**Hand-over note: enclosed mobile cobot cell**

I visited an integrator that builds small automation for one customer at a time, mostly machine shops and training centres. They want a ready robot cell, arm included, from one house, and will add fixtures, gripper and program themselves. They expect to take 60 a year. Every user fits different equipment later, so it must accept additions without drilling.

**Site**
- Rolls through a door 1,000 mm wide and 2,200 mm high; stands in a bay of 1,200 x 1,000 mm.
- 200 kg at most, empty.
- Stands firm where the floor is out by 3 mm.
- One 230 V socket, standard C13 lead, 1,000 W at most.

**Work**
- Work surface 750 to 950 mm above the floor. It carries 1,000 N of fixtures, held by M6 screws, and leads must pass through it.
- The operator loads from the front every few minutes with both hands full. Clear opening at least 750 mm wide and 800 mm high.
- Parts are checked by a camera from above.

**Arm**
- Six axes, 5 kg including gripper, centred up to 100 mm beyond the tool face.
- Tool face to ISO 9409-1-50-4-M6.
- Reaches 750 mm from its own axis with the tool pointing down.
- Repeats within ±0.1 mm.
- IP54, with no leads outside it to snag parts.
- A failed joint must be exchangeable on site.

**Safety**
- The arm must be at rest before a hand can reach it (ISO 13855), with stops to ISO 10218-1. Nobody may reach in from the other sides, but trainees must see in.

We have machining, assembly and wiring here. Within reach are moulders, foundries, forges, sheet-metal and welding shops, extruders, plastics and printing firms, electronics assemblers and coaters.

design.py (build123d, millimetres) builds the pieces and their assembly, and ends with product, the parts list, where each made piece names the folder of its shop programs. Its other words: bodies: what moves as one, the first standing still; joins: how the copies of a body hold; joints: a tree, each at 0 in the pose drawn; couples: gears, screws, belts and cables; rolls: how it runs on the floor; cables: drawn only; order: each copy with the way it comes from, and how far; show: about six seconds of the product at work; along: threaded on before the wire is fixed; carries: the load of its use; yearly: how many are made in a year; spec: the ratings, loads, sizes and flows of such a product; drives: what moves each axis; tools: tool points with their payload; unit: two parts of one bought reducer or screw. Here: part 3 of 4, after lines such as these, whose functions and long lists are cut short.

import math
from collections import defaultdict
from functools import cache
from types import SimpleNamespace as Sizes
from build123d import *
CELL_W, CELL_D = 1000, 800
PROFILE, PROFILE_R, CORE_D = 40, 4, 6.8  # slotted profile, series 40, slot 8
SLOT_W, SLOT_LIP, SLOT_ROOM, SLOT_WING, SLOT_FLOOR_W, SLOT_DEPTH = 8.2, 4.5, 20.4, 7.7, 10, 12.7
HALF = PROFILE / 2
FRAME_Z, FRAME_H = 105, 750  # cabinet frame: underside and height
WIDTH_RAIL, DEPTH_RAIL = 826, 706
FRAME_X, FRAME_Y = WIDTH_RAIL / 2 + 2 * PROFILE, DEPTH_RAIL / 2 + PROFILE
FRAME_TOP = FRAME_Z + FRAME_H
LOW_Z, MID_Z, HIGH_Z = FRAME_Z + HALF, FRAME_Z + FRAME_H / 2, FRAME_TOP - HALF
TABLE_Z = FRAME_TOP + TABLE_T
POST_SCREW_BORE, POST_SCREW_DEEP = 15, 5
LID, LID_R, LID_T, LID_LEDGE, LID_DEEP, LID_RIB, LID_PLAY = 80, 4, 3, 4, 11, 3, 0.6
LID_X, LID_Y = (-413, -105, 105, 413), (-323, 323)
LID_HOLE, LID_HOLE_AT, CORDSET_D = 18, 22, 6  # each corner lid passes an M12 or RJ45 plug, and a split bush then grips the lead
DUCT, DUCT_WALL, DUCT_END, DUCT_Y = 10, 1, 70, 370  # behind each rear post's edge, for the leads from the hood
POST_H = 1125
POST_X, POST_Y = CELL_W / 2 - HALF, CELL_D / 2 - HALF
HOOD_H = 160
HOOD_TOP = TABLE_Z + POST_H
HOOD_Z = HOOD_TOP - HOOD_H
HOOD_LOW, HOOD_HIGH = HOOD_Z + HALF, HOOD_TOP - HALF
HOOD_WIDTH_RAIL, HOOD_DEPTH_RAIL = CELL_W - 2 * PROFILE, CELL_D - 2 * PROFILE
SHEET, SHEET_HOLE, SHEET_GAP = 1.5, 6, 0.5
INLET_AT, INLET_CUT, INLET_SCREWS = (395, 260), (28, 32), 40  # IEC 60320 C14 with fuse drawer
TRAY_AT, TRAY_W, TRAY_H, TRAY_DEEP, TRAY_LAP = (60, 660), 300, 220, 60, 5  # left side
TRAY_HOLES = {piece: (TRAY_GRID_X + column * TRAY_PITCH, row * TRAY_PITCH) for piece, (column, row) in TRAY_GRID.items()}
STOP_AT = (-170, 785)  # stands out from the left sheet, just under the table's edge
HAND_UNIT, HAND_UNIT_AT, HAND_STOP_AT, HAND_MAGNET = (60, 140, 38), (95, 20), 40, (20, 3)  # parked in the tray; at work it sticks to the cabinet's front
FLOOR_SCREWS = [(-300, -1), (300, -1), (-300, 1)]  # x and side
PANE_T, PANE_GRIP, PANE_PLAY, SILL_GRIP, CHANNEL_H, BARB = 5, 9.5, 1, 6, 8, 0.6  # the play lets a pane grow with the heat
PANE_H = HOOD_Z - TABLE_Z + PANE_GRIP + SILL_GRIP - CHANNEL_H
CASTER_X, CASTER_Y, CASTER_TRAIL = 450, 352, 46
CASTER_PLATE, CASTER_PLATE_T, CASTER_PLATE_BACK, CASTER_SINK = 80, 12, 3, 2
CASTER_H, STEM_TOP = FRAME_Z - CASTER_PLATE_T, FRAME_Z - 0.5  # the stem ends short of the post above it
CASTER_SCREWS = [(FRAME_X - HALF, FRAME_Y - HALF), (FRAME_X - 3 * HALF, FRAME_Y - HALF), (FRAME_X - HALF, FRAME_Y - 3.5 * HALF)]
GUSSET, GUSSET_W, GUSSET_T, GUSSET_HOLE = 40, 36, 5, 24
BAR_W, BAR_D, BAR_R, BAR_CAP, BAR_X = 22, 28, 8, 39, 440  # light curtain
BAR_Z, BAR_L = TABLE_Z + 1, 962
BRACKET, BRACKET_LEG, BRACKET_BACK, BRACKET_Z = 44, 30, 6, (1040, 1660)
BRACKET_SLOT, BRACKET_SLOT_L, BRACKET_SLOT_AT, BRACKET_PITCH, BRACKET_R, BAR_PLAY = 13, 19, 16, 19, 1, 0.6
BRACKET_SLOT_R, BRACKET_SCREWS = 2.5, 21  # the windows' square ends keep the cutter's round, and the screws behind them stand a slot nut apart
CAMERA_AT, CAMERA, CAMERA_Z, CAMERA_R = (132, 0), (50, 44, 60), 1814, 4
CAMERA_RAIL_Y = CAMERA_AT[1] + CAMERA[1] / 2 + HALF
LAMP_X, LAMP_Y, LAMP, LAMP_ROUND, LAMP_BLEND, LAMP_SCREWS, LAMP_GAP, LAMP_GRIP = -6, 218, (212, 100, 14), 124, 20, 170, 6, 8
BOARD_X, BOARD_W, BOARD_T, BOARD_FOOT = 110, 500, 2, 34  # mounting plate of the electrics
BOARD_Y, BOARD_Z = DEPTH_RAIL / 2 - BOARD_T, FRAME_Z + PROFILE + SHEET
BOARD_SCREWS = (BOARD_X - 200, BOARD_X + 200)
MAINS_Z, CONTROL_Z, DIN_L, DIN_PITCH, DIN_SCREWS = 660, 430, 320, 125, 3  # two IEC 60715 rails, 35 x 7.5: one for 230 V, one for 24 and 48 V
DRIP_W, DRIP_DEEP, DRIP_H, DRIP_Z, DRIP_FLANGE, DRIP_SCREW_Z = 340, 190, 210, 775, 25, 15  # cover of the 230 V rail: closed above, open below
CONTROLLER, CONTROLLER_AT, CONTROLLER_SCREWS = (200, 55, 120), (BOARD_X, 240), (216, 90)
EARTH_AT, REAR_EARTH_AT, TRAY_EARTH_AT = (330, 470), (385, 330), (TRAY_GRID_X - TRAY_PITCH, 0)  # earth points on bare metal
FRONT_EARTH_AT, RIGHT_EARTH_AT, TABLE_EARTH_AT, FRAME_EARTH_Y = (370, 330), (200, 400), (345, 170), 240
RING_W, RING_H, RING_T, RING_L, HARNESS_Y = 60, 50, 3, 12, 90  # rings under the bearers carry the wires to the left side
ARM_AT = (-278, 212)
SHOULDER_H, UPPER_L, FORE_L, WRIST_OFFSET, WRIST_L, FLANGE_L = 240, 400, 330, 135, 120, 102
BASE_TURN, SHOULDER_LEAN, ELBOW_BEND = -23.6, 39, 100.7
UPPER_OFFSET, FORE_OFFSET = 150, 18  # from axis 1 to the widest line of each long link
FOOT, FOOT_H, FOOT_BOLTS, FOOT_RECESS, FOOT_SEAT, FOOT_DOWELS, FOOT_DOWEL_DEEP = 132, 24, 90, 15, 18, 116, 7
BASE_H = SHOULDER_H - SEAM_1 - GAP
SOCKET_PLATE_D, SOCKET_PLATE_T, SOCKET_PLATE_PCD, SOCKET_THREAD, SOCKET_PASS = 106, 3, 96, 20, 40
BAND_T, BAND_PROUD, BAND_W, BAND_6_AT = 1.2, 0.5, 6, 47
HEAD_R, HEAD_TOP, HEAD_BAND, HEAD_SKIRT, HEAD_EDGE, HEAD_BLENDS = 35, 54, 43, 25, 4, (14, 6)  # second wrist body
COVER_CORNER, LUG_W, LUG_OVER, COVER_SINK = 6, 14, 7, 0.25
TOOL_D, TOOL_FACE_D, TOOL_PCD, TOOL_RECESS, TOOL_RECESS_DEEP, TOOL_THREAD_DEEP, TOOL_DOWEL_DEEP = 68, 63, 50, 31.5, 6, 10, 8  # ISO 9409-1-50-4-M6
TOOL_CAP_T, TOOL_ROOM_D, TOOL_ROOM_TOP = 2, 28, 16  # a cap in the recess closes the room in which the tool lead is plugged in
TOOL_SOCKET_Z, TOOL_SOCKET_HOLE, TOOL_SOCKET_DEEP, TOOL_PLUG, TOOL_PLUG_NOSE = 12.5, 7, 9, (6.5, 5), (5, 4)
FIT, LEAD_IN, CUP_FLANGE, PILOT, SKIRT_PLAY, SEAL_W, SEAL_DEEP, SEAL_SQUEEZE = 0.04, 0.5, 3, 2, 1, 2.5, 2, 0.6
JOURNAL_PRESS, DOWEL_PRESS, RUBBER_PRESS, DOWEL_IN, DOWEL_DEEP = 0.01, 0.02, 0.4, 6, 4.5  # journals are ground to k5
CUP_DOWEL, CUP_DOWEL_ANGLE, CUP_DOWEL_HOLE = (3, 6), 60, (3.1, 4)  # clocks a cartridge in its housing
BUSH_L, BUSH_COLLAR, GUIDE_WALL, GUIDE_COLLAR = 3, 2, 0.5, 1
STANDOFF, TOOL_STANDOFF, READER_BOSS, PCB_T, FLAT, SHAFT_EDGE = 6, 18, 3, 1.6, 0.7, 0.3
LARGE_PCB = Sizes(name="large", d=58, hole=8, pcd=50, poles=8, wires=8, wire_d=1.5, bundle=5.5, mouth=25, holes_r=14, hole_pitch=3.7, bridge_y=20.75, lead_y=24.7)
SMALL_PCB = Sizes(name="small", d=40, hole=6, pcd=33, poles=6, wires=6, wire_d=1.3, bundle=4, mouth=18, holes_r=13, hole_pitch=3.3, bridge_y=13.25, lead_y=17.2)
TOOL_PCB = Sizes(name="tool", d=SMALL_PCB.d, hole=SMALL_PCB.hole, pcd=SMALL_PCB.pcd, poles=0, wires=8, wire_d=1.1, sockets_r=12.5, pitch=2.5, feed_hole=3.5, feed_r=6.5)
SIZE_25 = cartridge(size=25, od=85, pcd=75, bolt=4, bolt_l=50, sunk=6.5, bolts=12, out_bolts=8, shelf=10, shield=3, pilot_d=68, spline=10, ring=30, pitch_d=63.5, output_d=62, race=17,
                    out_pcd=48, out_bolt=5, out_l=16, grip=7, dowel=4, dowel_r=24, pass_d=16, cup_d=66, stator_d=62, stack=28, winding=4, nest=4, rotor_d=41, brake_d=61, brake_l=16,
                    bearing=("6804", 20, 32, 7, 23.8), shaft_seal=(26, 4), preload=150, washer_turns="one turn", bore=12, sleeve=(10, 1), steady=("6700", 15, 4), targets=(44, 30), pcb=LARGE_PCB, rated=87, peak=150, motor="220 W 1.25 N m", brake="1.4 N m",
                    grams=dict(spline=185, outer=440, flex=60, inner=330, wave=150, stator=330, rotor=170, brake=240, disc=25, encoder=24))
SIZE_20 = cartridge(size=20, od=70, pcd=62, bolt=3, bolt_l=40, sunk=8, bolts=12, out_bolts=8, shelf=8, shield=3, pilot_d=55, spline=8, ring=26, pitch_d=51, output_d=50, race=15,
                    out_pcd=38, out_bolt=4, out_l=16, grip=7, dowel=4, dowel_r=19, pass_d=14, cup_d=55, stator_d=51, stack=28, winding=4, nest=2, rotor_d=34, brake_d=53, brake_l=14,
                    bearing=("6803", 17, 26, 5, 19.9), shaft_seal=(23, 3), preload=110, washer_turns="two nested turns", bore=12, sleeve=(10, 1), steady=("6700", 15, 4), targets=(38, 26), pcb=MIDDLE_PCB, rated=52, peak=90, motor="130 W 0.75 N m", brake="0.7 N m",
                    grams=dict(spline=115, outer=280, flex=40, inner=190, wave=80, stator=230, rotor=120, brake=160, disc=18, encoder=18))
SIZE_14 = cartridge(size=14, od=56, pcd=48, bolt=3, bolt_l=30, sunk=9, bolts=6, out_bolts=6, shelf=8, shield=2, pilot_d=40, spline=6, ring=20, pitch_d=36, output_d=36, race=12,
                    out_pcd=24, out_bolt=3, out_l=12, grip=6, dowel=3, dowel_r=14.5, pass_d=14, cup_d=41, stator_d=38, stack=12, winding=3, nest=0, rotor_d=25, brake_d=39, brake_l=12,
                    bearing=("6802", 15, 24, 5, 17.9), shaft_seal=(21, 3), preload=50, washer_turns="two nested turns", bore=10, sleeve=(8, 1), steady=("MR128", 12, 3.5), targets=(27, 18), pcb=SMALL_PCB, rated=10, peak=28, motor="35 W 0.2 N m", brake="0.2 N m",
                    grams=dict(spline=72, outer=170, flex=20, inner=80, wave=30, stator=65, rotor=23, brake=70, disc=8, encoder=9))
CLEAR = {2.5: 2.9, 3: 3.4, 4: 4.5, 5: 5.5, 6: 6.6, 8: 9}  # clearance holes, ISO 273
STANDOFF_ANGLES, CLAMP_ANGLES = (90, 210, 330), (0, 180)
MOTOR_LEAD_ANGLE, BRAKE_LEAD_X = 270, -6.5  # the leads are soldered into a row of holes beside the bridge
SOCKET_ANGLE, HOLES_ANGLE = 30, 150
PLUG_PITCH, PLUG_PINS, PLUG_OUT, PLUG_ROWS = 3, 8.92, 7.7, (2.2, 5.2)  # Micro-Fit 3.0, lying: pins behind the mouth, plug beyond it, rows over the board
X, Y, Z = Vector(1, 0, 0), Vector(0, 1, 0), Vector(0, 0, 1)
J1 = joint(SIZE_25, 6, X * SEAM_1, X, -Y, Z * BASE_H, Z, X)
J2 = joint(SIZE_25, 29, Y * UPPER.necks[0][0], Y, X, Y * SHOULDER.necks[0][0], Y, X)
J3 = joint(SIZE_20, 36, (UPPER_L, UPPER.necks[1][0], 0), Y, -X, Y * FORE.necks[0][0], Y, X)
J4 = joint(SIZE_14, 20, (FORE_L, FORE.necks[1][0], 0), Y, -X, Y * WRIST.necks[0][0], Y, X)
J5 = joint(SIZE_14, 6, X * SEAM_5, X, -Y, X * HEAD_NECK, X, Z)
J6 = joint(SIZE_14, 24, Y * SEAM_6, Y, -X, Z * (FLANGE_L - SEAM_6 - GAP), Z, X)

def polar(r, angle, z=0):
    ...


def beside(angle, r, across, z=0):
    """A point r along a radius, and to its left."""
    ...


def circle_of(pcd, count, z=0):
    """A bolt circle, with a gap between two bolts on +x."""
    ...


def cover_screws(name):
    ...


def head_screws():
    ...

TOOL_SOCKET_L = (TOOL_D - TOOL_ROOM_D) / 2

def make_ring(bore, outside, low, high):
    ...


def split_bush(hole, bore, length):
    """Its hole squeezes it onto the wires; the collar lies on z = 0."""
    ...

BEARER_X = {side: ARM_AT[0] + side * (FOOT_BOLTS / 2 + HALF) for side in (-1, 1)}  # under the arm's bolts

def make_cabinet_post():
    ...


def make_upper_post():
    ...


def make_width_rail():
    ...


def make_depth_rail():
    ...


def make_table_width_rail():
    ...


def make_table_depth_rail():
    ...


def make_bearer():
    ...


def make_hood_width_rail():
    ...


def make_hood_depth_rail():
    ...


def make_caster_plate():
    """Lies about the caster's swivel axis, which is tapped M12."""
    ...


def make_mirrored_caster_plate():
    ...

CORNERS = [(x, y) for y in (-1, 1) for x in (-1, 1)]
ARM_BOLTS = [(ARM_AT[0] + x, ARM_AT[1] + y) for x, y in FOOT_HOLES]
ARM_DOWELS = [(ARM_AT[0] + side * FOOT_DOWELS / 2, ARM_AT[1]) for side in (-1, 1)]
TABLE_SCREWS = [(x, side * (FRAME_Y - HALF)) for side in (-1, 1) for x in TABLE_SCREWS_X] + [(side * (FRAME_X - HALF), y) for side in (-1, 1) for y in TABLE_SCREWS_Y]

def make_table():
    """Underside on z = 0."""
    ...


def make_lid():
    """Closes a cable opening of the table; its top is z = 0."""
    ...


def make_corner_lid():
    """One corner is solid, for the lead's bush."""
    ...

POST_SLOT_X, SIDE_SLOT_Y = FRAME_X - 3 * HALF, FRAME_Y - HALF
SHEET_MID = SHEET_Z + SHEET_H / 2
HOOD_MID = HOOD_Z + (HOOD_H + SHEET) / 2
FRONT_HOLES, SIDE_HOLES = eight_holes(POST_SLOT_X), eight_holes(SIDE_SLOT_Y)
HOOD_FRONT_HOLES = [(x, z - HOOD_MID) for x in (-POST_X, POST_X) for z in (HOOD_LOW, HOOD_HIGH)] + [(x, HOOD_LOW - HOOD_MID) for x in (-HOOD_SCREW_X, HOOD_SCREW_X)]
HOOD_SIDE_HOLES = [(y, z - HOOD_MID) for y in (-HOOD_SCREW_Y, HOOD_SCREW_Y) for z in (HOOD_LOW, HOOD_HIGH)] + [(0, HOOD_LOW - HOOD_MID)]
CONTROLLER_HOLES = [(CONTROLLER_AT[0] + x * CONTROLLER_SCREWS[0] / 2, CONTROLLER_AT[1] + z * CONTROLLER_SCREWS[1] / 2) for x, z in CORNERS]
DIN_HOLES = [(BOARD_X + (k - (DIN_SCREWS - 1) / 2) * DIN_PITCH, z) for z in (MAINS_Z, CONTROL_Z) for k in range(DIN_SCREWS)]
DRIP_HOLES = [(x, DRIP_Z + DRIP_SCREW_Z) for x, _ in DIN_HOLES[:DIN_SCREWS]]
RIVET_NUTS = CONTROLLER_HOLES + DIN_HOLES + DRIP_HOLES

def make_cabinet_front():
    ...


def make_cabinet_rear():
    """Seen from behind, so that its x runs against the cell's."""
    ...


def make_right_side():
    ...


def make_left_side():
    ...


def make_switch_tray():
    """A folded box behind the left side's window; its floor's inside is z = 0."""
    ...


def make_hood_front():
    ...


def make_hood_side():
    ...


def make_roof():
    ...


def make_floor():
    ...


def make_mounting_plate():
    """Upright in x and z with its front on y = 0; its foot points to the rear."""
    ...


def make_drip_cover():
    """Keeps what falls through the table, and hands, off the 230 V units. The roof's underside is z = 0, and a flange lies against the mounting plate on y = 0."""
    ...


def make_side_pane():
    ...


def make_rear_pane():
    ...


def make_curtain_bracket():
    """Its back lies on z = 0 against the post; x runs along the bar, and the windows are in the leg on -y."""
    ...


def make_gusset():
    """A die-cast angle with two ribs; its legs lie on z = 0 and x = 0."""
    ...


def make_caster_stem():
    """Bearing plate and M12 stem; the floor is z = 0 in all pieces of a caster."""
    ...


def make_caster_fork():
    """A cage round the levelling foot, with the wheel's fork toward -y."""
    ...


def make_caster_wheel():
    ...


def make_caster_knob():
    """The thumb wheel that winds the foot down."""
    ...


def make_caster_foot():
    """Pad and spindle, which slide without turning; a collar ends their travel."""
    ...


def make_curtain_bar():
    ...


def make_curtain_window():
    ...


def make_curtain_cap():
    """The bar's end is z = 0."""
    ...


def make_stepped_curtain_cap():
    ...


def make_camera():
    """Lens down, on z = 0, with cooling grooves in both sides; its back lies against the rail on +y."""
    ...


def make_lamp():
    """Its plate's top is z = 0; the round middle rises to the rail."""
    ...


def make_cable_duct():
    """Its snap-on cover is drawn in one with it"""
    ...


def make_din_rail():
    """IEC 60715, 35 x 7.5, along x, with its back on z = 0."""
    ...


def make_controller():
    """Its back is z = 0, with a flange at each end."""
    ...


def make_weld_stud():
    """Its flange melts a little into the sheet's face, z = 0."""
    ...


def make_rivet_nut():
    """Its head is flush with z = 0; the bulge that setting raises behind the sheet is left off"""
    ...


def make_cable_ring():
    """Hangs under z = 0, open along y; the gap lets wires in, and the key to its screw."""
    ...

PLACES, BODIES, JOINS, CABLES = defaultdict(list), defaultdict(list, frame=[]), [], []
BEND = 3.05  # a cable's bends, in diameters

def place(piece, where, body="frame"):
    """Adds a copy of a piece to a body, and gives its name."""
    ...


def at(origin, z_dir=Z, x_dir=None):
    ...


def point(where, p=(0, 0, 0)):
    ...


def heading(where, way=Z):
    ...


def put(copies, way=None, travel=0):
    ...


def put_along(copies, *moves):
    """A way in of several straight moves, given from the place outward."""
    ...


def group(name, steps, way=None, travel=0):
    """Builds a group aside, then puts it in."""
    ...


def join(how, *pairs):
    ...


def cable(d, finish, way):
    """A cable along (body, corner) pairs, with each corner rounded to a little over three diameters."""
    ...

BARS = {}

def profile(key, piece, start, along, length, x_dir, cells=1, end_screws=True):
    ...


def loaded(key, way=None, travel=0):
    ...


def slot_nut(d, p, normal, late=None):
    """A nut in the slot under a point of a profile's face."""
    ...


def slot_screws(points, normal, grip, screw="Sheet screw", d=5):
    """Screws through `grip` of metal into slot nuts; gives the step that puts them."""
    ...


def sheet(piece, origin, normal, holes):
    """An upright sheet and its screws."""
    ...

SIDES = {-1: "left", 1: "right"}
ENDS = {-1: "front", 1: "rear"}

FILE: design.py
for x, y in CORNERS:
    profile(f"{ENDS[y]} {SIDES[x]} cabinet post", "Cabinet post", (x * (FRAME_X - PROFILE), y * SIDE_SLOT_Y, FRAME_Z), Z, FRAME_H, X * y, 2, False)
    profile(f"{ENDS[y]} {SIDES[x]} upper post", "Upper post", (x * POST_X, y * POST_Y, TABLE_Z), Z, POST_H, X, 1, False)
for side in (-1, 1):
    for level, z, kind in (("floor", LOW_Z, ("Width rail", "Depth rail")), ("table", HIGH_Z, ("Table width rail", "Table depth rail"))):
        profile(f"{ENDS[side]} {level} rail", kind[0], (-WIDTH_RAIL / 2, side * SIDE_SLOT_Y, z), X, WIDTH_RAIL, Y)
        profile(f"{SIDES[side]} {level} rail", kind[1], (side * (FRAME_X - HALF), -DEPTH_RAIL / 2, z), Y, DEPTH_RAIL, -X)
    for level, z in (("hood", HOOD_LOW), ("roof", HOOD_HIGH)):
        profile(f"{ENDS[side]} {level} rail", "Hood width rail", (-HOOD_WIDTH_RAIL / 2, side * POST_Y, z), X, HOOD_WIDTH_RAIL, Y)
        profile(f"{SIDES[side]} {level} rail", "Hood depth rail", (side * POST_X, -HOOD_DEPTH_RAIL / 2, z), Y, HOOD_DEPTH_RAIL, -X)
    profile(f"{SIDES[side]} bearer", "Bearer", (BEARER_X[side], -DEPTH_RAIL / 2, HIGH_Z), Y, DEPTH_RAIL, X, 2)
for key, y in (("camera rail", CAMERA_RAIL_Y), ("lamp rail", LAMP_Y)):
    profile(key, "Hood width rail", (-HOOD_WIDTH_RAIL / 2, y, HOOD_LOW), X, HOOD_WIDTH_RAIL, Y)

# Gussets under the table rails
gusset_nuts, gusset_steps = [], []
for x, y in CORNERS:
    for corner, inward in (((x * WIDTH_RAIL / 2, y * SIDE_SLOT_Y), X * -x), ((x * (FRAME_X - HALF), y * DEPTH_RAIL / 2), Y * -y)):
        corner = Vector(*corner, FRAME_TOP - PROFILE)
        slot_nut(8, corner - Z * GUSSET_HOLE, inward, gusset_nuts)
        outside = (Y * y if inward.X else X * x) * 2 * PROFILE
        upper = slot_screws([corner + inward * GUSSET_HOLE], -Z, GUSSET_T, "Gusset screw", 8)["put"]
        lower = place("Gusset screw", at(corner - Z * GUSSET_HOLE + inward * GUSSET_T, inward))
        gusset_steps += [put(place("Gusset", at(corner, -Z, inward)), -Z, 50), put_along(upper, -Z * 60, outside), put_along(lower, inward * 60, outside)]

# Casters.
CASTERS, caster_steps = [], []
for x, y in CORNERS:
    key, where = f"{ENDS[y]} {SIDES[x]}", Pos(x * CASTER_X, y * CASTER_Y)
    plate = place("Caster plate" if x == y else "Mirrored caster plate", where * Pos(0, 0, CASTER_H) * Rot(0, 0, 0 if y > 0 else 180))
    screws = [place("Caster plate screw", at((x * sx, y * sy, CASTER_H + CASTER_SINK), -Z)) for sx, sy in CASTER_SCREWS]
    slot_nut(8, (x * CASTER_SCREWS[2][0], y * CASTER_SCREWS[2][1], FRAME_Z), -Z)
    wheel, foot, knob = place("Caster wheel", where, f"{key} wheel"), place("Caster foot", where, f"{key} foot"), place("Caster knob", where, f"{key} fork")
    parts = [place("Caster stem", where), place("Caster fork", where, f"{key} fork"), wheel, foot, knob]
    caster_steps += [put(plate, -Z, 20), put(screws, -Z, 30), put(parts, -Z, 20)]
    CASTERS.append((key, where, wheel, [foot, knob]))

# Floor, and the electrics on their plate
floor_steps = [put(place("Floor", Pos(0, 0, FRAME_Z + PROFILE)), Z, FRAME_H),
               slot_screws([(x, side * SIDE_SLOT_Y, FRAME_Z + PROFILE) for x, side in FLOOR_SCREWS], Z, SHEET)]


def on_plate(x, z, out=0):
    return at((x, BOARD_Y - out, z), -Y, X)


LUGS = {}


def earth_lug(key, where, size=5):
    LUGS[key] = where
    return put(place(f"Earth lug M{size}", where), heading(where), 20)


def earth_stud(key, inside, thickness):
    """Stud, lug and nut through a sheet; inside is its face toward the electrics."""
    way = heading(inside)
    return [put(place("Earth stud", inside * at(Z * -thickness, -Z)), -way, 20), earth_lug(key, inside), put(place("Earth nut", inside * Pos(0, 0, 1)), way, 20)]


def welded_earth(key, inside, panel):
    """A sheet that is seen from outside has its stud welded on."""
    way, stud = heading(inside), place("Weld stud", inside)
    join("weld", (stud, panel["put"][0]))
    return [put(panel["put"]), put(stud, way, 5), earth_lug(key, inside * Pos(0, 0, 1)), put(place("Earth nut", inside * Pos(0, 0, 2)), way, 20)]


DIN_UNITS = {  # width, height, depth, poles
    "Arm supply": (110, 125, 150, 4), "Control supply": (40, 125, 117, 3), "Breaker": (36, 90, 70, 2), "Mains terminals": (73, 50, 45, 14),
    "Fuses": (27, 80, 65, 3), "Contactor": (45, 70, 75, 4), "Safety relay": (45, 100, 115, 6), "Control terminals": (52, 50, 45, 10), "End stop": (6, 50, 45, 1)}
DIN_ROWS = {MAINS_Z: ["Arm supply", "Control supply", "Breaker", "Mains terminals"], CONTROL_Z: ["Fuses", "Contactor", "Contactor", "Safety relay", "Control terminals"]}
DIN_GAP, UNIT_AT = DIN_UNITS["End stop"][0], {}
mounting_plate, rivet_nuts = place("Mounting plate", Pos(BOARD_X, BOARD_Y, BOARD_Z)), [place("Rivet nut", on_plate(x, z)) for x, z in RIVET_NUTS]
join("crimp", *((nut, mounting_plate) for nut in rivet_nuts))
din_rails = [place("DIN rail", on_plate(BOARD_X, z)) for z in DIN_ROWS]
plate_steps = [put(mounting_plate), put(rivet_nuts, -Y, 15), put(din_rails, -Y, 20), put([place("Plate screw", on_plate(x, z, 1)) for x, z in DIN_HOLES], -Y, 20)]
for din_rail, (z, row) in zip(din_rails, DIN_ROWS.items()):
    edge = BOARD_X - DIN_L / 2 + 2 * DIN_GAP
    end_stops = [place("End stop", on_plate(edge - DIN_GAP / 2, z))]
    for piece in row:
        width = DIN_UNITS[piece][0]
        unit = place(piece, on_plate(edge + width / 2, z))
        UNIT_AT[unit], edge = (edge + width / 2, z), edge + width + DIN_GAP
        end_stops.append(place("End stop", on_plate(edge - DIN_GAP / 2, z)))
        plate_steps.append(put(unit, -Y, 15))
        join("snap", (unit, din_rail))
    plate_steps.append(put(end_stops, -Y, 15))
    join("snap", *((stop, din_rail) for stop in end_stops))
plate_steps += [put(place("Controller", on_plate(*CONTROLLER_AT)), -Y, 20), put([place("Plate screw", on_plate(x, z, 3)) for x, z in CONTROLLER_HOLES], -Y, 70),
                *earth_stud("plate", on_plate(*EARTH_AT), BOARD_T)]
drip_steps = [put(place("Drip cover", Pos(BOARD_X, BOARD_Y, DRIP_Z)), -Y, CELL_D), put([place("Plate screw", on_plate(x, z, SHEET)) for x, z in DRIP_HOLES], -Y, 20)]
plate_foot = slot_screws([(x, SIDE_SLOT_Y, FRAME_Z + PROFILE) for x in BOARD_SCREWS], Z, SHEET + BOARD_T)
plate_head = slot_screws([(x, DEPTH_RAIL / 2, HIGH_Z) for x in BOARD_SCREWS], -Y, BOARD_T)
frame_earth = Vector(FRAME_X - PROFILE, FRAME_EARTH_Y, HIGH_Z)
RINGS = [Vector(x + HALF, HARNESS_Y, FRAME_TOP - PROFILE) for x in BEARER_X.values()]
frame_fittings = [earth_lug("frame", at(frame_earth, -X, Y)), slot_screws([frame_earth], -X, 1),
                  put([place("Cable ring", at(p, Z, Y)) for p in RINGS], -Z, 20), put(slot_screws(RINGS, -Z, RING_T)["put"], -Z, RING_H + 20)]

# Table, panes, curtain, camera and lamp.
table = place("Table", Pos(0, 0, FRAME_TOP))
post_screws = put([place("Post screw", at((x * POST_X, y * POST_Y, FRAME_TOP + POST_SCREW_DEEP), -Z)) for x, y in CORNERS], -Z, 30)
table_screws = [put_along([place("Table screw", at((x, y, FRAME_TOP - PROFILE + SLOT_DEPTH), -Z)) for x, y in TABLE_SCREWS[2 * k:2 * k + 2]], -Z * 55, outside * PROFILE)
                for k, outside in enumerate((-Y, Y, -X, X))]
table_earth = [earth_lug("table", at((*TABLE_EARTH_AT, FRAME_TOP), -Z, -X), 6), put(place("Table earth screw", at((*TABLE_EARTH_AT, FRAME_TOP - 1), -Z)), -Z, 15)]

lids = [place("Lid", Pos(x, y, TABLE_Z)) for x in LID_X[1:-1] for y in LID_Y]
lids += [place("Corner lid", at((x * LID_X[-1], y * LID_Y[-1], TABLE_Z), Z, (x + y, y - x, 0))) for x, y in CORNERS]
join("rests", *((lid, table) for lid in lids))


def through_lid(x, y, z):
    return x * (LID_X[-1] + LID_HOLE_AT), y * (LID_Y[-1] + LID_HOLE_AT), z


lid_bushes = [place("Lid bush", Pos(through_lid(x, y, TABLE_Z))) for x, y in CORNERS]
join("press", *zip(lid_bushes, lids[-len(CORNERS):]))

pane_steps = []
for key, kind, middle, along, opening, posts in (("left", "Side", X * -POST_X, Y, HOOD_DEPTH_RAIL, ("front left", "rear left")),
                                                 ("right", "Side", X * POST_X, Y, HOOD_DEPTH_RAIL, ("front right", "rear right")),
                                                 ("rear", "Rear", Y * POST_Y, X, HOOD_WIDTH_RAIL, ("rear left", "rear right"))):
    across, rail = along.cross(Z), BARS[f"{key} hood rail"]
    sill = place(f"{kind} sill", at(middle - along * opening / 2 + Z * TABLE_Z, along, -across))
    head = place(f"{kind} channel", at(middle - along * opening / 2 + Z * (HOOD_Z + CHANNEL_H), along, across))
    rail.extra.append(put(head, along, opening + 20))
    join("glue", (sill, table))
    for side, post in zip((-1, 1), posts):
        upright = place("Post channel", at(middle + along * side * (opening / 2 + CHANNEL_H) + Z * TABLE_Z, Z, across * -side))
        BARS[f"{post} upper post"].extra.append(put(upright, Z, POST_H + 10))
    centre = middle - across * PANE_T / 2 + Z * (TABLE_Z + CHANNEL_H - SILL_GRIP + PANE_H / 2)
    pane_steps += [put(sill, Z, POST_H), put(place(f"{kind} pane", at(centre, across, along)), Z, POST_H)]

for side in (-1, 1):
    post = BARS[f"rear {SIDES[side]} upper post"]
    post.extra.append(put(duct := place("Cable duct", Pos(side * (POST_X - HALF - DUCT / 2), DUCT_Y, TABLE_Z + DUCT_END)), X * -side, 15))
    join("glue", (duct, post.name))

curtain_steps, BAR_Y = [], -POST_Y - BAR_PLAY / 2
for side in (-1, 1):
    inward, face = X * -side, side * (POST_X - HALF)
    brackets = [place("Curtain bracket", at((face, -POST_Y, z), inward, Z * side)) for z in BRACKET_Z]
    curtain_steps += [put(brackets, inward, 20),
                      put_along(slot_screws([(face, -POST_Y, z + k * BRACKET_SCREWS / 2) for z in BRACKET_Z for k in (-1, 1)], inward, BRACKET_BACK, "Bracket screw")["put"], inward * 50, -Y * PROFILE)]
    where = at((side * BAR_X, BAR_Y, BAR_Z), Z, inward)
    ends = [where, where * Pos(0, 0, BAR_L) * Rot(180, 0, 0)][::side]  # the left bar stands on its head
    bar = [place("Curtain bar", where * Pos(0, 0, BAR_CAP)), place("Curtain window", where), place("Stepped curtain cap", ends[0]), place("Curtain cap", ends[1])]
    curtain_steps += [put(bar, inward, 50), put([place("Curtain set screw", at((side * BAR_X, BAR_Y + BAR_D / 2 + 8, z), Y)) for z in BRACKET_Z], Y, 15)]

LAMP_POINTS = [Vector(LAMP_X + side * LAMP_SCREWS / 2, LAMP_Y, HOOD_Z) for side in (-1, 1)]
hood_units = [put(place("Camera", Pos(*CAMERA_AT, CAMERA_Z)), -Y, 30),
              slot_screws([(CAMERA_AT[0] + x, CAMERA_RAIL_Y - HALF, HOOD_LOW) for x in (-14, 14)], -Y, CAMERA[1], "Camera screw"),
              put([place("Lamp spacer", Pos(p - Z * LAMP_GAP)) for p in LAMP_POINTS], -Z, 10), put(place("Lamp", Pos(LAMP_X, LAMP_Y, HOOD_Z - LAMP_GAP)), -Z, 30),
              put_along(slot_screws(LAMP_POINTS, -Z, LAMP_GAP + LAMP_GRIP, "Lamp screw")["put"], -Z * 60, -Y * CELL_D)]

# Sheets. The switches are in the left one and the inlet in the rear one
roof_steps = [put(place("Roof", Pos(0, 0, HOOD_TOP)), Z, 20), put([place("Roof screw", Pos(x * POST_X, y * POST_Y, HOOD_TOP + SHEET)) for x, y in CORNERS], Z, 20)]
for side in (-1, 1):
    roof_steps += sheet("Hood side", (side * CELL_W / 2, 0, HOOD_MID), X * side, HOOD_SIDE_HOLES)
for side in (-1, 1):
    roof_steps += sheet("Hood front", (0, side * CELL_D / 2, HOOD_MID), Y * side, HOOD_FRONT_HOLES)

left, left_screws = sheet("Left side", (-FRAME_X, 0, SHEET_MID), -X, SIDE_HOLES)
TRAY = at((TRAY_DEEP - FRAME_X, *TRAY_AT), -X, -Y)
left_steps = [put(left["put"]), put(place("Switch tray", TRAY), X, 20)]
join("weld", ("Switch tray-1", "Left side-1"))
PANEL = {**{piece: TRAY * Pos(p) for piece, p in TRAY_HOLES.items()}, "Stop button": at((-FRAME_X - SHEET, *STOP_AT), -X, -Y)}
for piece, where in PANEL.items():
    left_steps += [put(place(piece, where), -X, TRAY_DEEP + 45), put(place("Operator nut", where * Pos(0, 0, -SHEET) * Rot(180, 0, 0)), X, 45)]
PARKED = TRAY * Pos(HAND_UNIT_AT)
hand_unit = [place("Hand unit", PARKED), place("Hand stop", PARKED * Pos(0, HAND_STOP_AT, HAND_UNIT[2]))]
magnets = [place("Hand unit magnet", PARKED * Pos(0, k * HAND_STOP_AT)) for k in (-1, 1)]
left_steps += group("hand unit", [put(hand_unit), put(magnets, X, 10)], -X, TRAY_DEEP + 10)
join("glue", *((magnet, hand_unit[0]) for magnet in magnets))
join("magnet", *((magnet, "Switch tray-1") for magnet in magnets))
left_steps += earth_stud("tray", TRAY * at((*TRAY_EARTH_AT, -SHEET), -Z, Y), SHEET)
rear, rear_screws = sheet("Cabinet rear", (0, FRAME_Y, SHEET_MID), Y, FRONT_HOLES)
INLET = at((INLET_AT[0], FRAME_Y + SHEET, INLET_AT[1]), Y, -X)
rear_steps = [put(rear["put"]), put(place("Mains inlet", INLET), Y, 30),
              put([place("Inlet screw", INLET * Pos(0, k * INLET_SCREWS / 2, 2)) for k in (-1, 1)], Y, 15),
              put([place("Inlet nut", INLET * Pos(0, k * INLET_SCREWS / 2, -SHEET) * Rot(180, 0, 0)) for k in (-1, 1)], -Y, 10),
              *earth_stud("rear", at((REAR_EARTH_AT[0], FRAME_Y, REAR_EARTH_AT[1]), -Y, X), SHEET)]
right, right_screws = sheet("Right side", (FRAME_X, 0, SHEET_MID), X, SIDE_HOLES)
front, front_screws = sheet("Cabinet front", (0, -FRAME_Y, SHEET_MID), -Y, FRONT_HOLES)
cabinet_steps = [*drip_steps, *group("left side", left_steps, -X, TRAY_DEEP + 60), left_screws, *group("right side", welded_earth("right", at((FRAME_X, *RIGHT_EARTH_AT), -X, -Y), right), X, 60), right_screws,
                 *group("rear sheet", rear_steps, Y, 60), rear_screws,
                 *group("front sheet", welded_earth("front", at((FRONT_EARTH_AT[0], -FRAME_Y, FRONT_EARTH_AT[1]), Y, X), front), -Y, 60), front_screws]

WRIST_PITCH = 90 - SHOULDER_LEAN - ELBOW_BEND  # keeps axis 5 level
ON_BASE = Pos(*ARM_AT, TABLE_Z)
turned = ON_BASE * Rot(0, 0, BASE_TURN) * Pos(0, 0, SHOULDER_H)
lifted = turned * Rot(0, SHOULDER_LEAN - 90, 0)
bent = lifted * Pos(UPPER_L, 0, 0) * Rot(0, ELBOW_BEND, 0)
pitched = bent * Pos(FORE_L, -WRIST_OFFSET, 0) * Rot(0, WRIST_PITCH, 0)
LINKS = {"frame": ON_BASE, "shoulder": turned * at((0, 0, 0), -X, -Z), "upper arm": lifted * Pos(0, -UPPER_OFFSET, 0), "forearm": bent * Pos(0, -FORE_OFFSET, 0) * Rot(180, 0, 0),
         "wrist": pitched, "head": pitched * at((WRIST_L, 0, 0), -Y, -X)}
LINKS["flange"] = LINKS["head"] * at(Y * FLANGE_L, -Y, Z)
CASTINGS = {body: place(piece, LINKS[body], body) for body, piece in (("frame", "Base"), ("shoulder", "Shoulder"), ("upper arm", "Upper arm"), ("forearm", "Forearm"),
                                                                      ("wrist", "Wrist"), ("head", "Wrist head"), ("flange", "Tool flange"))}


def drive(name, j, host, driven):
    """Places one cartridge. It is built and tried on the bench, with its lead through the sleeve and in its plug."""
    s, spin = j.s, f"{name} rotor"
    fixed, output = LINKS[host] * j.seat.location, LINKS[driven] * j.face.location * Rot(180, 0, 0) * Pos(0, 0, -j.s.top)
    out = heading(fixed)

    def part(piece, body=host, where=Pos()):
        return place(f"{piece} {s.size}", (output if body == driven else fixed) * where, body)

    def at_posts(piece, z):
        return put([place(piece, fixed * at(polar(s.pcb.pcd / 2, a, z), -Z), host) for a in STANDOFF_ANGLES], -out, 25)

    shaft, rotor, cup, stator, shield = part("Rotor shaft", spin), part("Rotor", spin), part("Motor cup"), part("Stator"), part("Bearing shield")
    bearings = [[part("Bearing inner", spin, Pos(0, 0, z)), part("Bearing outer", host, Pos(0, 0, z))] for z in (s.front_z, s.wall_z - s.bearing_w)]
    wave, flexspline, ring = part("Wave generator", spin), part("Flexspline", driven), part("Output ring", driven)
    sleeve, dowel = part("Cable sleeve", driven), place(f"Dowel {s.dowel}", output * Pos(s.dowel_r, 0, s.top - DOWEL_IN), driven)
    cup_dowel = place("Cup dowel", fixed * Pos(polar(s.pcd / 2, CUP_DOWEL_ANGLE, CUP_FLANGE - CUP_DOWEL[1])), host)
    steady = [part("Sleeve bearing inner", driven, Pos(0, 0, s.steady_z)), part("Sleeve bearing outer", spin, Pos(0, 0, s.steady_z))]
    targets, board = (part("Motor encoder", spin), part("Output encoder", driven)), place(f"Driver board {s.pcb.name}", fixed * at(Z * s.board_z, -Z, X), host)
    shaft_seal, seam_seal = part("Shaft seal"), part("Seam seal", host, Pos(0, 0, j.sink - SEAL_DEEP))
    bush, guide = part("Cable bush", host, at(Z * (TOOL_PARTS_Z if driven == "flange" else s.parts_z), -Z)), part("Wire guide", driven, Pos(0, 0, s.top))
    steps = [put(cup), put(cup_dowel, -out, 10), put(stator, out, 55), put(part("Wave washer"), out, 60), put(part("Thrust ring"), out, 60),
             *group(f"{name} shaft", [put(shaft), put(rotor, out, 70), put(bearings[0], out, 30), put(bearings[1], -out, 35)], out, 80),
             *group(f"{name} shield", [put(shield), put(shaft_seal, -out, 15)], out, 30),
             put([part("Circular spline"), part("Bearing ring"), wave, part("Sleeve seal", spin), flexspline, ring], out, 20),
             put([part("Clamp screw", host, at(polar(s.pcd / 2, a), -Z)) for a in CLAMP_ANGLES], -out, 65),
             put([part("Brake"), part("Brake disc", spin)], -out, 25), at_posts(f"Standoff {s.size}", s.brake_z),
             *group(f"{name} motor target", [put(targets[0]), put(steady, -out, 10)], -out, 15), put(sleeve, -out, 125), put(targets[1], -out, 10), put(part("Encoder reader"), -out, 10),
             put(board, -out, 10), put(guide, out, 10), put(dowel, out, 10)]
    if driven == "flange":  # its lead starts on the tool board, and only passes the driver board
        join("press", (liner := part("Wire guide", host, at(Z * s.parts_z, -Z)), board))
        board = place("Tool board", fixed * at(Z * (s.parts_z - TOOL_STANDOFF), -Z, X), host)
        steps += [put(liner, -out, 15), at_posts("Tool standoff", s.parts_z), put(board, -out, 10)]
    steps += [at_posts("Board screw", TOOL_PARTS_Z if driven == "flange" else s.parts_z), put(bush, -out, 15)]
    join("glue", (stator, cup), (rotor, shaft), (wave, shaft), (targets[0], shaft), (targets[1], sleeve), (sleeve, ring), (dowel, ring))
    join("press", (bearings[0][0], shaft), (bearings[1][0], shaft), (steady[1], targets[0]), (cup_dowel, cup), (shaft_seal, shield), (seam_seal, CASTINGS[host]), (bush, board), (guide, ring))
    into_housing = [*group(f"{name} cartridge", steps, out, j.sink + 105),
                    put([part("Housing screw", host, Pos(p)) for p in circle_of(s.pcd, s.bolts, s.ring_top - s.sunk)], out, s.bolt_l + 10), put(seam_seal, out, 50)]
    into_link = [put([part("Output screw", driven, Pos(p)) for p in circle_of(s.out_pcd, s.out_bolts, s.top + s.grip)], out, s.out_l + 5)]
    motor_lead = [*(polar(s.lead_r, MOTOR_LEAD_ANGLE, z) for z in (s.stator_z, s.brake_z - 2)), polar(s.pcb.lead_y, MOTOR_LEAD_ANGLE, s.board_z)]
    for d, way in ((3, motor_lead), (1.6, [(BRAKE_LEAD_X, -s.pcb.lead_y, z) for z in (s.brake_z, s.board_z)])):
        cable(d, "black rubber", [(host, point(fixed, p)) for p in way])
    return Sizes(name=name, s=s, host=host, driven=driven, fixed=fixed, out=out, motor=[stator, rotor], gears=[wave, flexspline], into_housing=into_housing, into_link=into_link)


TOOL_PARTS_Z = J6.s.parts_z - TOOL_STANDOFF - PCB_T
DRIVES = [drive("base", J1, "shoulder", "frame"), drive("shoulder", J2, "upper arm", "shoulder"), drive("elbow", J3, "upper arm", "forearm"),
          drive("wrist pitch", J4, "forearm", "wrist"), drive("wrist yaw", J5, "wrist", "head"), drive("flange", J6, "head", "flange")]


def cover(piece, body, screws, kind="Cover screw"):
    """The steps that put a link's gasket and cover on."""
    tape = place(f"{piece} gasket", LINKS[body], body)
    join("glue", (tape, CASTINGS[body]))
    steps = [put(copy, heading(LINKS[body], -Y), 80) for copy in (tape, place(piece, LINKS[body], body))]
    return steps + [put(place(kind, LINKS[body] * screw.offset(-COVER_SINK).location, body), heading(LINKS[body], screw.z_dir), 12) for screw in screws]


base_band = place("Base band", ON_BASE * Pos(0, 0, BASE_H - BAND_W))
head_band = place("Head band", LINKS["head"] * at(Y * BAND_6_AT, Y), "head")
keypad = [place(piece, LINKS["head"] * at(Y * -HEAD_TOP, -Y), "head") for piece in ("Keypad", "Ring light")]
TOOL_SOCKET = LINKS["flange"] * at((-TOOL_D / 2, 0, TOOL_SOCKET_Z), -X, Z)
tool_socket, tool_plug = place("Tool socket", TOOL_SOCKET, "flange"), place("Tool plug", TOOL_SOCKET * Pos(0, 0, -TOOL_SOCKET_L), "flange")
flange_cap = place("Flange cap", LINKS["flange"], "flange")
join("glue", (base_band, "Base-1"), (head_band, "Wrist head-1"), (keypad[0], "Head cap-1"))
join("press", (tool_plug, tool_socket), (flange_cap, "Tool flange-1"))
BENCH_WORK = {"frame": ("foot", [put("Base-1"), put(base_band, Z, 10)]), "flange": ("flange", [put("Tool flange-1"), put(tool_socket, heading(TOOL_SOCKET), TOOL_SOCKET_L + 5)])}
arm_steps = [put("Upper arm-1")]
for d in (DRIVES[k] for k in (1, 0, 2, 3, 4, 5)):
    arm_steps += [*d.into_housing, *([put(head_band, d.out, 60)] if d.host == "head" else [])]
    arm_steps += group(*BENCH_WORK[d.driven], d.out, 50) if d.driven in BENCH_WORK else [put(CASTINGS[d.driven], d.out, 40)]
    arm_steps += d.into_link
arm_steps += [put_along(tool_plug, heading(TOOL_SOCKET) * -6, -Z * 25), put(flange_cap, -Z, 15),
              *group("arm socket", [put(place("Socket plate", ON_BASE)), put(place("Arm socket", ON_BASE * Rot(180, 0, 0)), -Z, 20), put(place("Socket nut", ON_BASE * Pos(0, 0, SOCKET_PLATE_T)), Z, 20)], -Z, 20),
              put([place("Cover screw", ON_BASE * at(polar(SOCKET_PLATE_PCD / 2, a), -Z)) for a in STANDOFF_ANGLES], -Z, 12),
              *cover("Shoulder cover", "shoulder", cover_screws("shoulder")), *cover("Upper arm cover", "upper arm", cover_screws("upper")),
              *cover("Forearm cover", "forearm", cover_screws("fore")), *cover("Wrist cover", "wrist", cover_screws("wrist"), "Grey cover screw"), *cover("Head cap", "head", head_screws()), put(keypad, Z, 10)]
arm_dowels = [place("Dowel 6", Pos(x, y, FRAME_TOP)) for x, y in ARM_DOWELS]
join("press", *((dowel, table) for dowel in arm_dowels))
for x, y in ARM_BOLTS:
    slot_nut(8, (x, y, FRAME_TOP), Z)
arm_bolts = [put_along([place("Arm bolt", Pos(x, y, TABLE_Z + FOOT_SEAT)) for x, y in ARM_BOLTS[2 * k:2 * k + 2]], Z * 70, X * side * 30, -Y * CELL_D) for k, side in enumerate((-1, 1))]

ORDER = [
    *loaded("front floor rail"), *loaded("front left cabinet post", Z, 50), *loaded("front right cabinet post", Z, 50),
    *loaded("left floor rail", -Z, 50), *loaded("right floor rail", -Z, 50), *loaded("rear left cabinet post", Z, 50), *loaded("rear right cabinet post", Z, 50),
    *loaded("rear floor rail", -Z, 50), *caster_steps, *floor_steps, *group("electrics", plate_steps, Z, FRAME_H), plate_foot, put(gusset_nuts, Z, 90),
    *group("table frame", [*loaded("rear table rail"), *loaded("right bearer", -X, 260), *loaded("left bearer", -X, 130), *loaded("front table rail", X, 260)], Z, 50),
    *loaded("left table rail", Z, 50), *loaded("right table rail", Z, 50), *gusset_steps, plate_head, *frame_fittings,
    *group("table", [put(table), *table_earth, *(step for x, y in CORNERS for step in loaded(f"{ENDS[y]} {SIDES[x]} upper post", Z, 20)), post_screws, put(arm_dowels, Z, 15)], Z, 20), *table_screws, put(lids, Z, 15), put(lid_bushes, Z, 15),
    *pane_steps, *group("hood frame", [*loaded("left hood rail"), *loaded("camera rail", -Y, 440), *loaded("lamp rail", Y, 180), *loaded("right hood rail", -Y, 450)], Z, HOOD_H + 10),
    *loaded("front hood rail", Z, HOOD_H + 10), *loaded("rear hood rail", Z, HOOD_H + 10), *(step for side in ("left", "right", "front", "rear") for step in loaded(f"{side} roof rail", Z, 50)),
    *hood_units, *curtain_steps,
    {"group": "arm", "steps": arm_steps}, put_along("@arm", Z * 40, -Y * CELL_D), *arm_bolts,
    *roof_steps, *cabinet_steps]

# ---------------------------------------------------------------- cables
RED, GREY_LEAD, BLUE, EARTH, BLACK_LEAD, ORANGE, VIOLET, PALE_LEAD = "red plastic", "grey plastic", "blue plastic", "green plastic", "black rubber", "orange plastic", "#7a4fa0 plastic", "#d9dad9 plastic"
# The wires of the arm, two to a column of the plug; the last two double the 48 V up to the elbow. FEP, 0.5 mm2 up to there, 0.34 beyond, and 0.14 to the tool.
# All are single torsion wires of 0.05 copper alloy strands, loose between the bush in their board and their plug. That is over 200, and 150 in the tool lead: a whole turn shears a strand by 0.1% at most.
WIRES = [("+48V", RED), ("GND", BLUE), ("+24V", ORANGE), ("RUN", VIOLET), ("CANH", GREY_LEAD), ("CANL", GREY_LEAD), ("+48V", RED), ("GND", BLUE)]
TO_TOOL_BOARD = (1, 2, 4, 5)
TOOL_FEED_ANGLE, TOOL_TERMINAL_ANGLE, KEYPAD_ANGLE, TOOL_SOCKET_H = HOLES_ANGLE, MOTOR_LEAD_ANGLE, SOCKET_ANGLE, 10  # on the tool board


def in_row(k, count, pitch):
    return (k - (count - 1) / 2) * pitch


def lead_hole(pcb, k):
    """Where wire k of a board's own lead is soldered in, in the cartridge's x and y."""
    return beside(HOLES_ANGLE, pcb.holes_r + k % 2 * pcb.hole_pitch, in_row(k // 2, pcb.wires // 2, pcb.hole_pitch))


def lane(pcb, k):
    """Wire k in the ring that the wires form in a sleeve."""
    return polar(pcb.wire_d / 2 / math.sin(math.pi / pcb.wires), 360 * k / pcb.wires)


def on_board(d, *points):
    """Points given by their height over a cartridge's driver board."""
    return [(d.host, point(d.fixed, (p.X, p.Y, d.s.parts_z - p.Z))) for p in points]


def down_sleeve(d, spot, high, beyond):
    """From a corner over the board through bush and guide, to a corner beyond the output face."""
    return on_board(d, spot + Z * high, spot) + [(d.driven, point(d.fixed, spot + Z * z)) for z in (d.s.top - BUSH_L, d.s.top + beyond)]


def own_lead(d, k, beyond):
    pcb = d.s.pcb
    high = BUSH_COLLAR + (BEND + k % 2) * pcb.wire_d
    return on_board(d, lead_hole(pcb, k), lead_hole(pcb, k) + Z * high) + down_sleeve(d, lane(pcb, k), high, beyond)


def into_plug(d, k, wire_d, over=()):
    """The end of wire k in a board's socket. over: the corners, as (along, across) the socket, of a wire that comes over the board and turns back into the plug."""
    pcb, bend = d.s.pcb, BEND * wire_d
    across, row, outer = in_row(k // 2, pcb.poles // 2, PLUG_PITCH), PLUG_ROWS[k % 2], (1 - k % 2) * wire_d
    turn, high = pcb.mouth + PLUG_OUT + bend + outer, PLUG_ROWS[1] + 2 * bend + outer
    way = [(r, across + aside, high) for r, aside in (*over, (turn, 0))] if over else []
    return on_board(d, *(beside(SOCKET_ANGLE, *p) for p in [*way, (turn, across, row), (pcb.mouth - PLUG_PINS - k % 2 * PLUG_PITCH, across, row)]))


def in_link(body, *points):
    return [(body, point(LINKS[body], p)) for p in points]


D1, D2, D3, D4, D5, D6 = DRIVES
for k, (_, finish) in enumerate(WIRES):
    big, small = LARGE_PCB.wire_d, SMALL_PCB.wire_d
    cable(big, finish, own_lead(D1, k, J1.face.origin.Z - 15))
    cable(big, finish, own_lead(D2, k, 11) + into_plug(D1, k, big, [(-14, 0)]))
    cable(big, finish, into_plug(D2, k, big)[::-1] + in_link("upper arm", (UPPER_L / 2, lane(LARGE_PCB, k).X - 18, lane(LARGE_PCB, k).Y)) + into_plug(D3, k, big))
    if k < SMALL_PCB.wires:
        cable(small, finish, own_lead(D3, k, 48) + into_plug(D4, k, small))
        cable(small, finish, own_lead(D4, k, 11) + into_plug(D5, k, small, [(-28, 0)]))
        cable(small, finish, own_lead(D5, k, 16.5) + into_plug(D6, k, small, [(-22.5, -7), (4, -7)]))

TOOL_HIGH = TOOL_STANDOFF + PCB_T
for pole, k in enumerate(TO_TOOL_BOARD):  # up through a hole of their own in the tool board, into spring terminals
    hole, middle = lead_hole(SMALL_PCB, k), polar(TOOL_PCB.feed_r, TOOL_FEED_ANGLE) + polar(0.75 * SMALL_PCB.wire_d, TOOL_FEED_ANGLE - 45 - 90 * pole)
    clamp = beside(TOOL_FEED_ANGLE, TOOL_PCB.sockets_r, in_row(pole, 4, TOOL_PCB.pitch))
    low, high = Z * TOOL_STANDOFF / 2, Z * (TOOL_HIGH + TOOL_SOCKET_H + BEND * SMALL_PCB.wire_d)
    cable(SMALL_PCB.wire_d, WIRES[k][1], on_board(D6, hole, hole + low, middle + low, middle + high, clamp + high, clamp + Z * TOOL_HIGH))
TOOL_LOOP_R, TOOL_LOOP_Z, TOOL_LOOP_ANGLES = 11.5, 11, range(120, -90, -50)
for k in range(TOOL_PCB.wires):  # the tool lead: from spring terminals down the sleeve, and in a loop of slack round the flange's room to its plug
    clamp, spot = beside(TOOL_TERMINAL_ANGLE, TOOL_PCB.sockets_r, in_row(k, TOOL_PCB.wires, TOOL_PCB.pitch)), lane(TOOL_PCB, k)
    high, in_flange = TOOL_HIGH + TOOL_SOCKET_H + BEND * TOOL_PCB.wire_d, point(LINKS["flange"].inverse() * D6.fixed, spot)
    level = TOOL_LOOP_Z + in_flange.Y
    loop = [polar(TOOL_LOOP_R - in_flange.X, angle, level) for angle in TOOL_LOOP_ANGLES]
    to_plug = [(x, in_flange.X, TOOL_SOCKET_Z + in_flange.Y) for x in (in_flange.X - 3, -TOOL_ROOM_D / 2 + TOOL_PLUG[1])]
    cable(TOOL_PCB.wire_d, GREY_LEAD, on_board(D6, clamp + Z * TOOL_HIGH, clamp + Z * high) + down_sleeve(D6, spot, high, J6.face.origin.Z - level) + in_link("flange", *loop, *to_plug))
KEYPAD_SOCKET = polar(TOOL_PCB.sockets_r, KEYPAD_ANGLE)
cable(1.6, GREY_LEAD, in_link("head", Y * -HEAD_TOP) + on_board(D6, Z * (TOOL_HIGH + 16), KEYPAD_SOCKET + Z * (TOOL_HIGH + 16), KEYPAD_SOCKET + Z * TOOL_HIGH))

UNDER_COVER, COVER_FRONT = DRIP_Z - DRIP_H - 15, BOARD_Y - DRIP_DEEP + 12


def terminal(unit, pole, side, rise=0):
    """A terminal on top (side 1) or underneath (-1) a unit on a rail, and its wire's corners as far as the open cabinet."""
    width, height, depth, poles = DIN_UNITS[unit.rpartition("-")[0]]
    x, y, z = UNIT_AT[unit][0] + in_row(pole, poles, width / poles), BOARD_Y - depth + 24, UNIT_AT[unit][1]
    start = [(x, y, z + side * height / 2)]
    if z != MAINS_Z:
        return start + [(x, y, z + side * (70 + rise))]
    return start + ([(x, y, z + 80), (x, COVER_FRONT, z + 80), (x, COVER_FRONT, UNDER_COVER - rise)] if side > 0 else [(x, y, UNDER_COVER - rise)])


def controller_port(x, rise=0):
    foot = Vector(CONTROLLER_AT[0] + x, BOARD_Y - 30, CONTROLLER_AT[1] + CONTROLLER[2] / 2)
    return [tuple(foot), tuple(foot + Z * (30 + rise))]


def wire(d, finish, start, end, *between):
    """Each end is given from its terminal outward."""
    cable(d, finish, [("frame", p) for p in (*start, *between, *end[::-1])])


def front_link(d, finish, start, end, y):
    """A wire that passes in front of the units, in the plane y."""
    wire(d, finish, start, end, *((x, y, z) for x, _, z in (start[-1], end[-1])))


def behind(piece, across=0):
    """A terminal at the back of an operator or socket in the left side."""
    return point(PANEL[piece], (across, 0, -40))


def lug(key, out):
    """The tail of an earth lug, and the corner in front of it."""
    return [point(LUGS[key], (0, 17, z)) for z in (1, out)]


def harness(k, d, finish, start, end):
    """The kth wire from the left side, up and through both rings to a terminal."""
    y, z, (end_x, _, end_z) = HARNESS_Y + (k % 4 - 1.5) * 7 + (5 if k % 4 > 1 else -5), RINGS[0].Z - RING_H + 8 + 7 * (k // 4), end[-1]
    x = RINGS[0].X - 30 - k
    wire(d, finish, [start, (x, start.Y, start.Z)], end, (x, y, z), (end_x, y, z), (end_x, y, end_z))


MAINS, BREAKER, SUPPLY_48, SUPPLY_24, FUSES, RELAY, BLOCK = (f"{piece}-1" for piece in ("Mains terminals", "Breaker", "Arm supply", "Control supply", "Fuses", "Safety relay", "Control terminals"))
CONTACTORS, BROWN = ("Contactor-1", "Contactor-2"), "brown plastic"
inlet_pins = [[point(INLET, (x, 0, z)) for z in (-24, -110)] for x in (-7, 7, 0)]
for k, finish in enumerate((BROWN, BLUE)):
    wire(3, finish, inlet_pins[k], terminal(MAINS, 2 * k, -1, 20))
    harness(k, 3, finish, behind("Main switch", 4 * k - 6), terminal(MAINS, 2 * k + 1, -1))
    harness(2 + k, 3, finish, behind("Main switch", 4 * k + 2), terminal(BREAKER, k, 1))
    wire(3, finish, terminal(BREAKER, k, -1, 10 + 4 * k), terminal(SUPPLY_48, k, -1, 10 + 4 * k))
    wire(2.5, finish, terminal(BREAKER, k, -1, 4 * k), terminal(SUPPLY_24, k, -1, 4 * k))
for pole, supply in ((4, SUPPLY_48), (5, SUPPLY_24)):
    wire(3, EARTH, terminal(MAINS, pole, -1, 6 * pole), terminal(supply, 2, -1, 6 * pole))
harness(4, 3, EARTH, lug("tray", 0)[0], terminal(MAINS, 6, -1))
for pole, (start, *between) in enumerate(((lug("front", 60), (UNIT_AT[MAINS][0], 120, FRONT_EARTH_AT[1])), (lug("table", 330),), (lug("frame", 90), (FRAME_X - 130, FRAME_EARTH_Y, 520)),
                                          (lug("right", 90),), (lug("plate", 45),), (lug("rear", 140),), (inlet_pins[2],)), 7):
    wire(3, EARTH, start, terminal(MAINS, pole, -1, 20), *between)

for k, (d, finish, supply) in enumerate(((4, RED, SUPPLY_48), (2.5, ORANGE, SUPPLY_24))):
    front_link(d, finish, terminal(supply, 0, 1), terminal(FUSES, k, 1), 135 + 6 * k)
    wire(3.5, GREY_LEAD, terminal(RELAY, k, 1, 14 + 5 * k), terminal(CONTACTORS[k], 3, 1, 14 + 5 * k))  # four cores: coil and mirror contact
# 48 V: from its fuse in at the foot of one contactor, across on top, out at the foot of the other, and to the controller.
wire(4, RED, terminal(FUSES, 0, -1), terminal(CONTACTORS[0], 0, -1))
wire(4, RED, *(terminal(contactor, 0, 1) for contactor in CONTACTORS))
front_link(4, RED, terminal(CONTACTORS[1], 0, -1), controller_port(-80), 260)
front_link(2.5, VIOLET, terminal(RELAY, 1, -1), controller_port(-70), 254)  # the run line
wire(4, BLUE, terminal(SUPPLY_48, 3, 1), controller_port(-60), (CONTROLLER_AT[0] - 60, COVER_FRONT, controller_port(0)[1][2]))
front_link(2.5, BLUE, terminal(SUPPLY_24, 2, 1), terminal(BLOCK, 0, 1), 150)
front_link(2.5, ORANGE, terminal(FUSES, 1, -1, 22), controller_port(-50), 240)
front_link(2.5, ORANGE, terminal(FUSES, 2, -1, 12), terminal(BLOCK, 1, -1, 12), 220)
wire(4, GREY_LEAD, terminal(BLOCK, 2, 1, 5), terminal(RELAY, 5, 1, 5))
wire(4, GREY_LEAD, terminal(RELAY, 0, -1, 30), controller_port(-10))
front_link(4, GREY_LEAD, terminal(BLOCK, 0, -1), controller_port(0), 280)
wire(9, BLACK_LEAD, [(*ARM_AT, TABLE_Z - 2), (*ARM_AT, 340)], controller_port(-92, 10))
for k, (piece, d, end) in enumerate((("Stop button", 4.5, terminal(RELAY, 2, 1, 26)), ("Reset button", 4.5, terminal(RELAY, 3, 1, 26)), ("Mode switch", 4.5, terminal(RELAY, 4, 1, 26)),
                                     ("Hand unit socket", 5.5, terminal(RELAY, 2, -1, 6)), ("Start button", 4.5, controller_port(20)), ("Network socket", 6, controller_port(35)),
                                     ("Signal socket", 6, controller_port(50))), 5):
    harness(k, d, GREY_LEAD, behind(piece), end)
hand_plug, hand_gland = (point(PANEL["Hand unit socket"], Z * z) for z in (2, 40)), (point(PARKED, (0, -HAND_UNIT[1] / 2 - y, HAND_UNIT[2] / 2)) for y in (0, 35))

wire(5, BLACK_LEAD, list(hand_plug), list(hand_gland))  # a coiled lead of 3 m

for side in (-1, 1):
    end = terminal(BLOCK, 7 + side, -1, 6)
    wire(CORDSET_D, BLACK_LEAD, [(through_lid(side, -1, 0)[0], BAR_Y + BAR_D / 2, TABLE_Z + 25), through_lid(side, -1, TABLE_Z + 25)], end, through_lid(side, -1, 420), (end[-1][0], 150, end[-1][2]))
LAMP_LEAD = Vector(LAMP_X - LAMP_ROUND / 4, LAMP_Y + 2 * HALF, HOOD_Z)
for side, start, end in ((1, [(*CAMERA_AT, CAMERA_Z + CAMERA[2]), (*CAMERA_AT, HOOD_LOW + 50)], controller_port(80)), (-1, [LAMP_LEAD, LAMP_LEAD + Z * (HALF + 50)], terminal(BLOCK, 4, -1, 18))):
    duct = [(side * (POST_X - HALF - DUCT / 2), DUCT_Y, z) for z in (HOOD_Z - DUCT_END + 10, TABLE_Z + DUCT_END - 10)]
    wire(CORDSET_D, PALE_LEAD, start, end, *(through_lid(side, 1, z) for z in (HOOD_LOW + 50, HOOD_Z - 10)), *duct, *(through_lid(side, 1, z) for z in (TABLE_Z + 12, end[-1][2])), (side * 380, 190, end[-1][2]), (end[-1][0], 190, end[-1][2]))


SCREWS = {"End screw": ("ISO7380", 8, 20), "Sheet screw": ("ISO7380", 5, 12), "Gusset screw": ("ISO7380", 8, 16), "Caster plate screw": ("ISO10642", 8, 20),
          "Post screw": ("ISO7380", 8, 25), "Table screw": ("ISO4762", 6, 35), "Roof screw": ("ISO7380", 8, 12), "Plate screw": ("ISO7380", 4, 12),
          "Earth stud": ("ISO4762", 5, 12), "Inlet screw": ("ISO7380", 3, 8), "Curtain set screw": ("ISO4026", 6, 8), "Camera screw": ("ISO4762", 5, 55),
          "Lamp screw": ("ISO4762", 5, 25), "Arm bolt": ("ISO4762", 8, 40), "Cover screw": ("ISO10642", 3, 8), "Board screw": ("ISO4762", 2.5, 10),
          "Bracket screw": ("ISO7380", 5, 16), "Table earth screw": ("ISO4762", 6, 8), "Grey cover screw": ("ISO10642", 3, 8)}
CARTRIDGES = (SIZE_25, SIZE_20, SIZE_14)
for s in CARTRIDGES:
    SCREWS |= {f"Housing screw {s.size}": ("ISO4762", s.bolt, s.bolt_l), f"Output screw {s.size}": ("ISO4762", s.out_bolt, s.out_l),
               f"Clamp screw {s.size}": ("ISO10642", 3, 2 * (s.shield + 3))}


def copies(piece, shape):
    return [where * shape for where in PLACES[piece]]


if __name__ == "__main__":
    assembly = Compound(children=[
        *copies("Cabinet post", make_cabinet_post()),  # Cabinet post
        *copies("Upper post", make_upper_post()),  # Upper post
        *copies("Width rail", make_width_rail()),  # Width rail
        *copies("Depth rail", make_depth_rail()),  # Depth rail
        *copies("Table width rail", make_table_width_rail()),  # Table width rail
        *copies("Table depth rail", make_table_depth_rail()),  # Table depth rail
        *copies("Bearer", make_bearer()),  # Bearer
        *copies("Hood width rail", make_hood_width_rail()),  # Hood width rail
        *copies("Hood depth rail", make_hood_depth_rail()),  # Hood depth rail
        *copies("Gusset", make_gusset()),  # Gusset
        *copies("Caster plate", make_caster_plate()),  # Caster plate
        *copies("Mirrored caster plate", make_mirrored_caster_plate()),  # Mirrored caster plate
        *copies("Caster stem", make_caster_stem()),  # Caster stem
        *copies("Caster fork", make_caster_fork()),  # Caster fork
        *copies("Caster wheel", make_caster_wheel()),  # Caster wheel
        *copies("Caster knob", make_caster_knob()),  # Caster knob
        *copies("Caster foot", make_caster_foot()),  # Caster foot
        *copies("Table", make_table()),  # Table
        *copies("Lid", make_lid()),  # Lid
        *copies("Corner lid", make_corner_lid()),  # Corner lid
        *copies("Lid bush", split_bush(LID_HOLE, CORDSET_D, LID_DEEP)),  # Lid bush
        *copies("Cabinet front", make_cabinet_front()),  # Cabinet front
        *copies("Cabinet rear", make_cabinet_rear()),  # Cabinet rear
        *copies("Right side", make_right_side()),  # Right side
        *copies("Left side", make_left_side()),  # Left side
        *copies("Switch tray", make_switch_tray()),  # Switch tray
        *copies("Hood front", make_hood_front()),  # Hood front
        *copies("Hood side", make_hood_side()),  # Hood side
        *copies("Roof", make_roof()),  # Roof
        *copies("Floor", make_floor()),  # Floor
        *copies("Side pane", make_side_pane()),  # Side pane
        *copies("Rear pane", make_rear_pane()),  # Rear pane
        *copies("Curtain bracket", make_curtain_bracket()),  # Curtain bracket
        *copies("Curtain bar", make_curtain_bar()),  # Curtain bar
        *copies("Curtain window", make_curtain_window()),  # Curtain window
        *copies("Curtain cap", make_curtain_cap()),  # Curtain cap
        *copies("Stepped curtain cap", make_stepped_curtain_cap()),  # Stepped curtain cap
        *copies("Camera", make_camera()),  # Camera
        *copies("Lamp", make_lamp()),  # Lamp
        *copies("Lamp spacer", make_ring(CLEAR[5], 10, 0, LAMP_GAP)),  # Lamp spacer
        *copies("Cable duct", make_cable_duct()),  # Cable duct
        *copies("Mounting plate", make_mounting_plate()),  # Mounting plate
        *copies("Drip cover", make_drip_cover()),  # Drip cover
        *copies("DIN rail", make_din_rail()),  # DIN rail
        *copies("Controller", make_controller()),  # Controller
        *copies("Rivet nut", make_rivet_nut()),  # Rivet nut
        *copies("Cable ring", make_cable_ring()),  # Cable ring
        *copies("Weld stud", make_weld_stud()),  # Weld stud
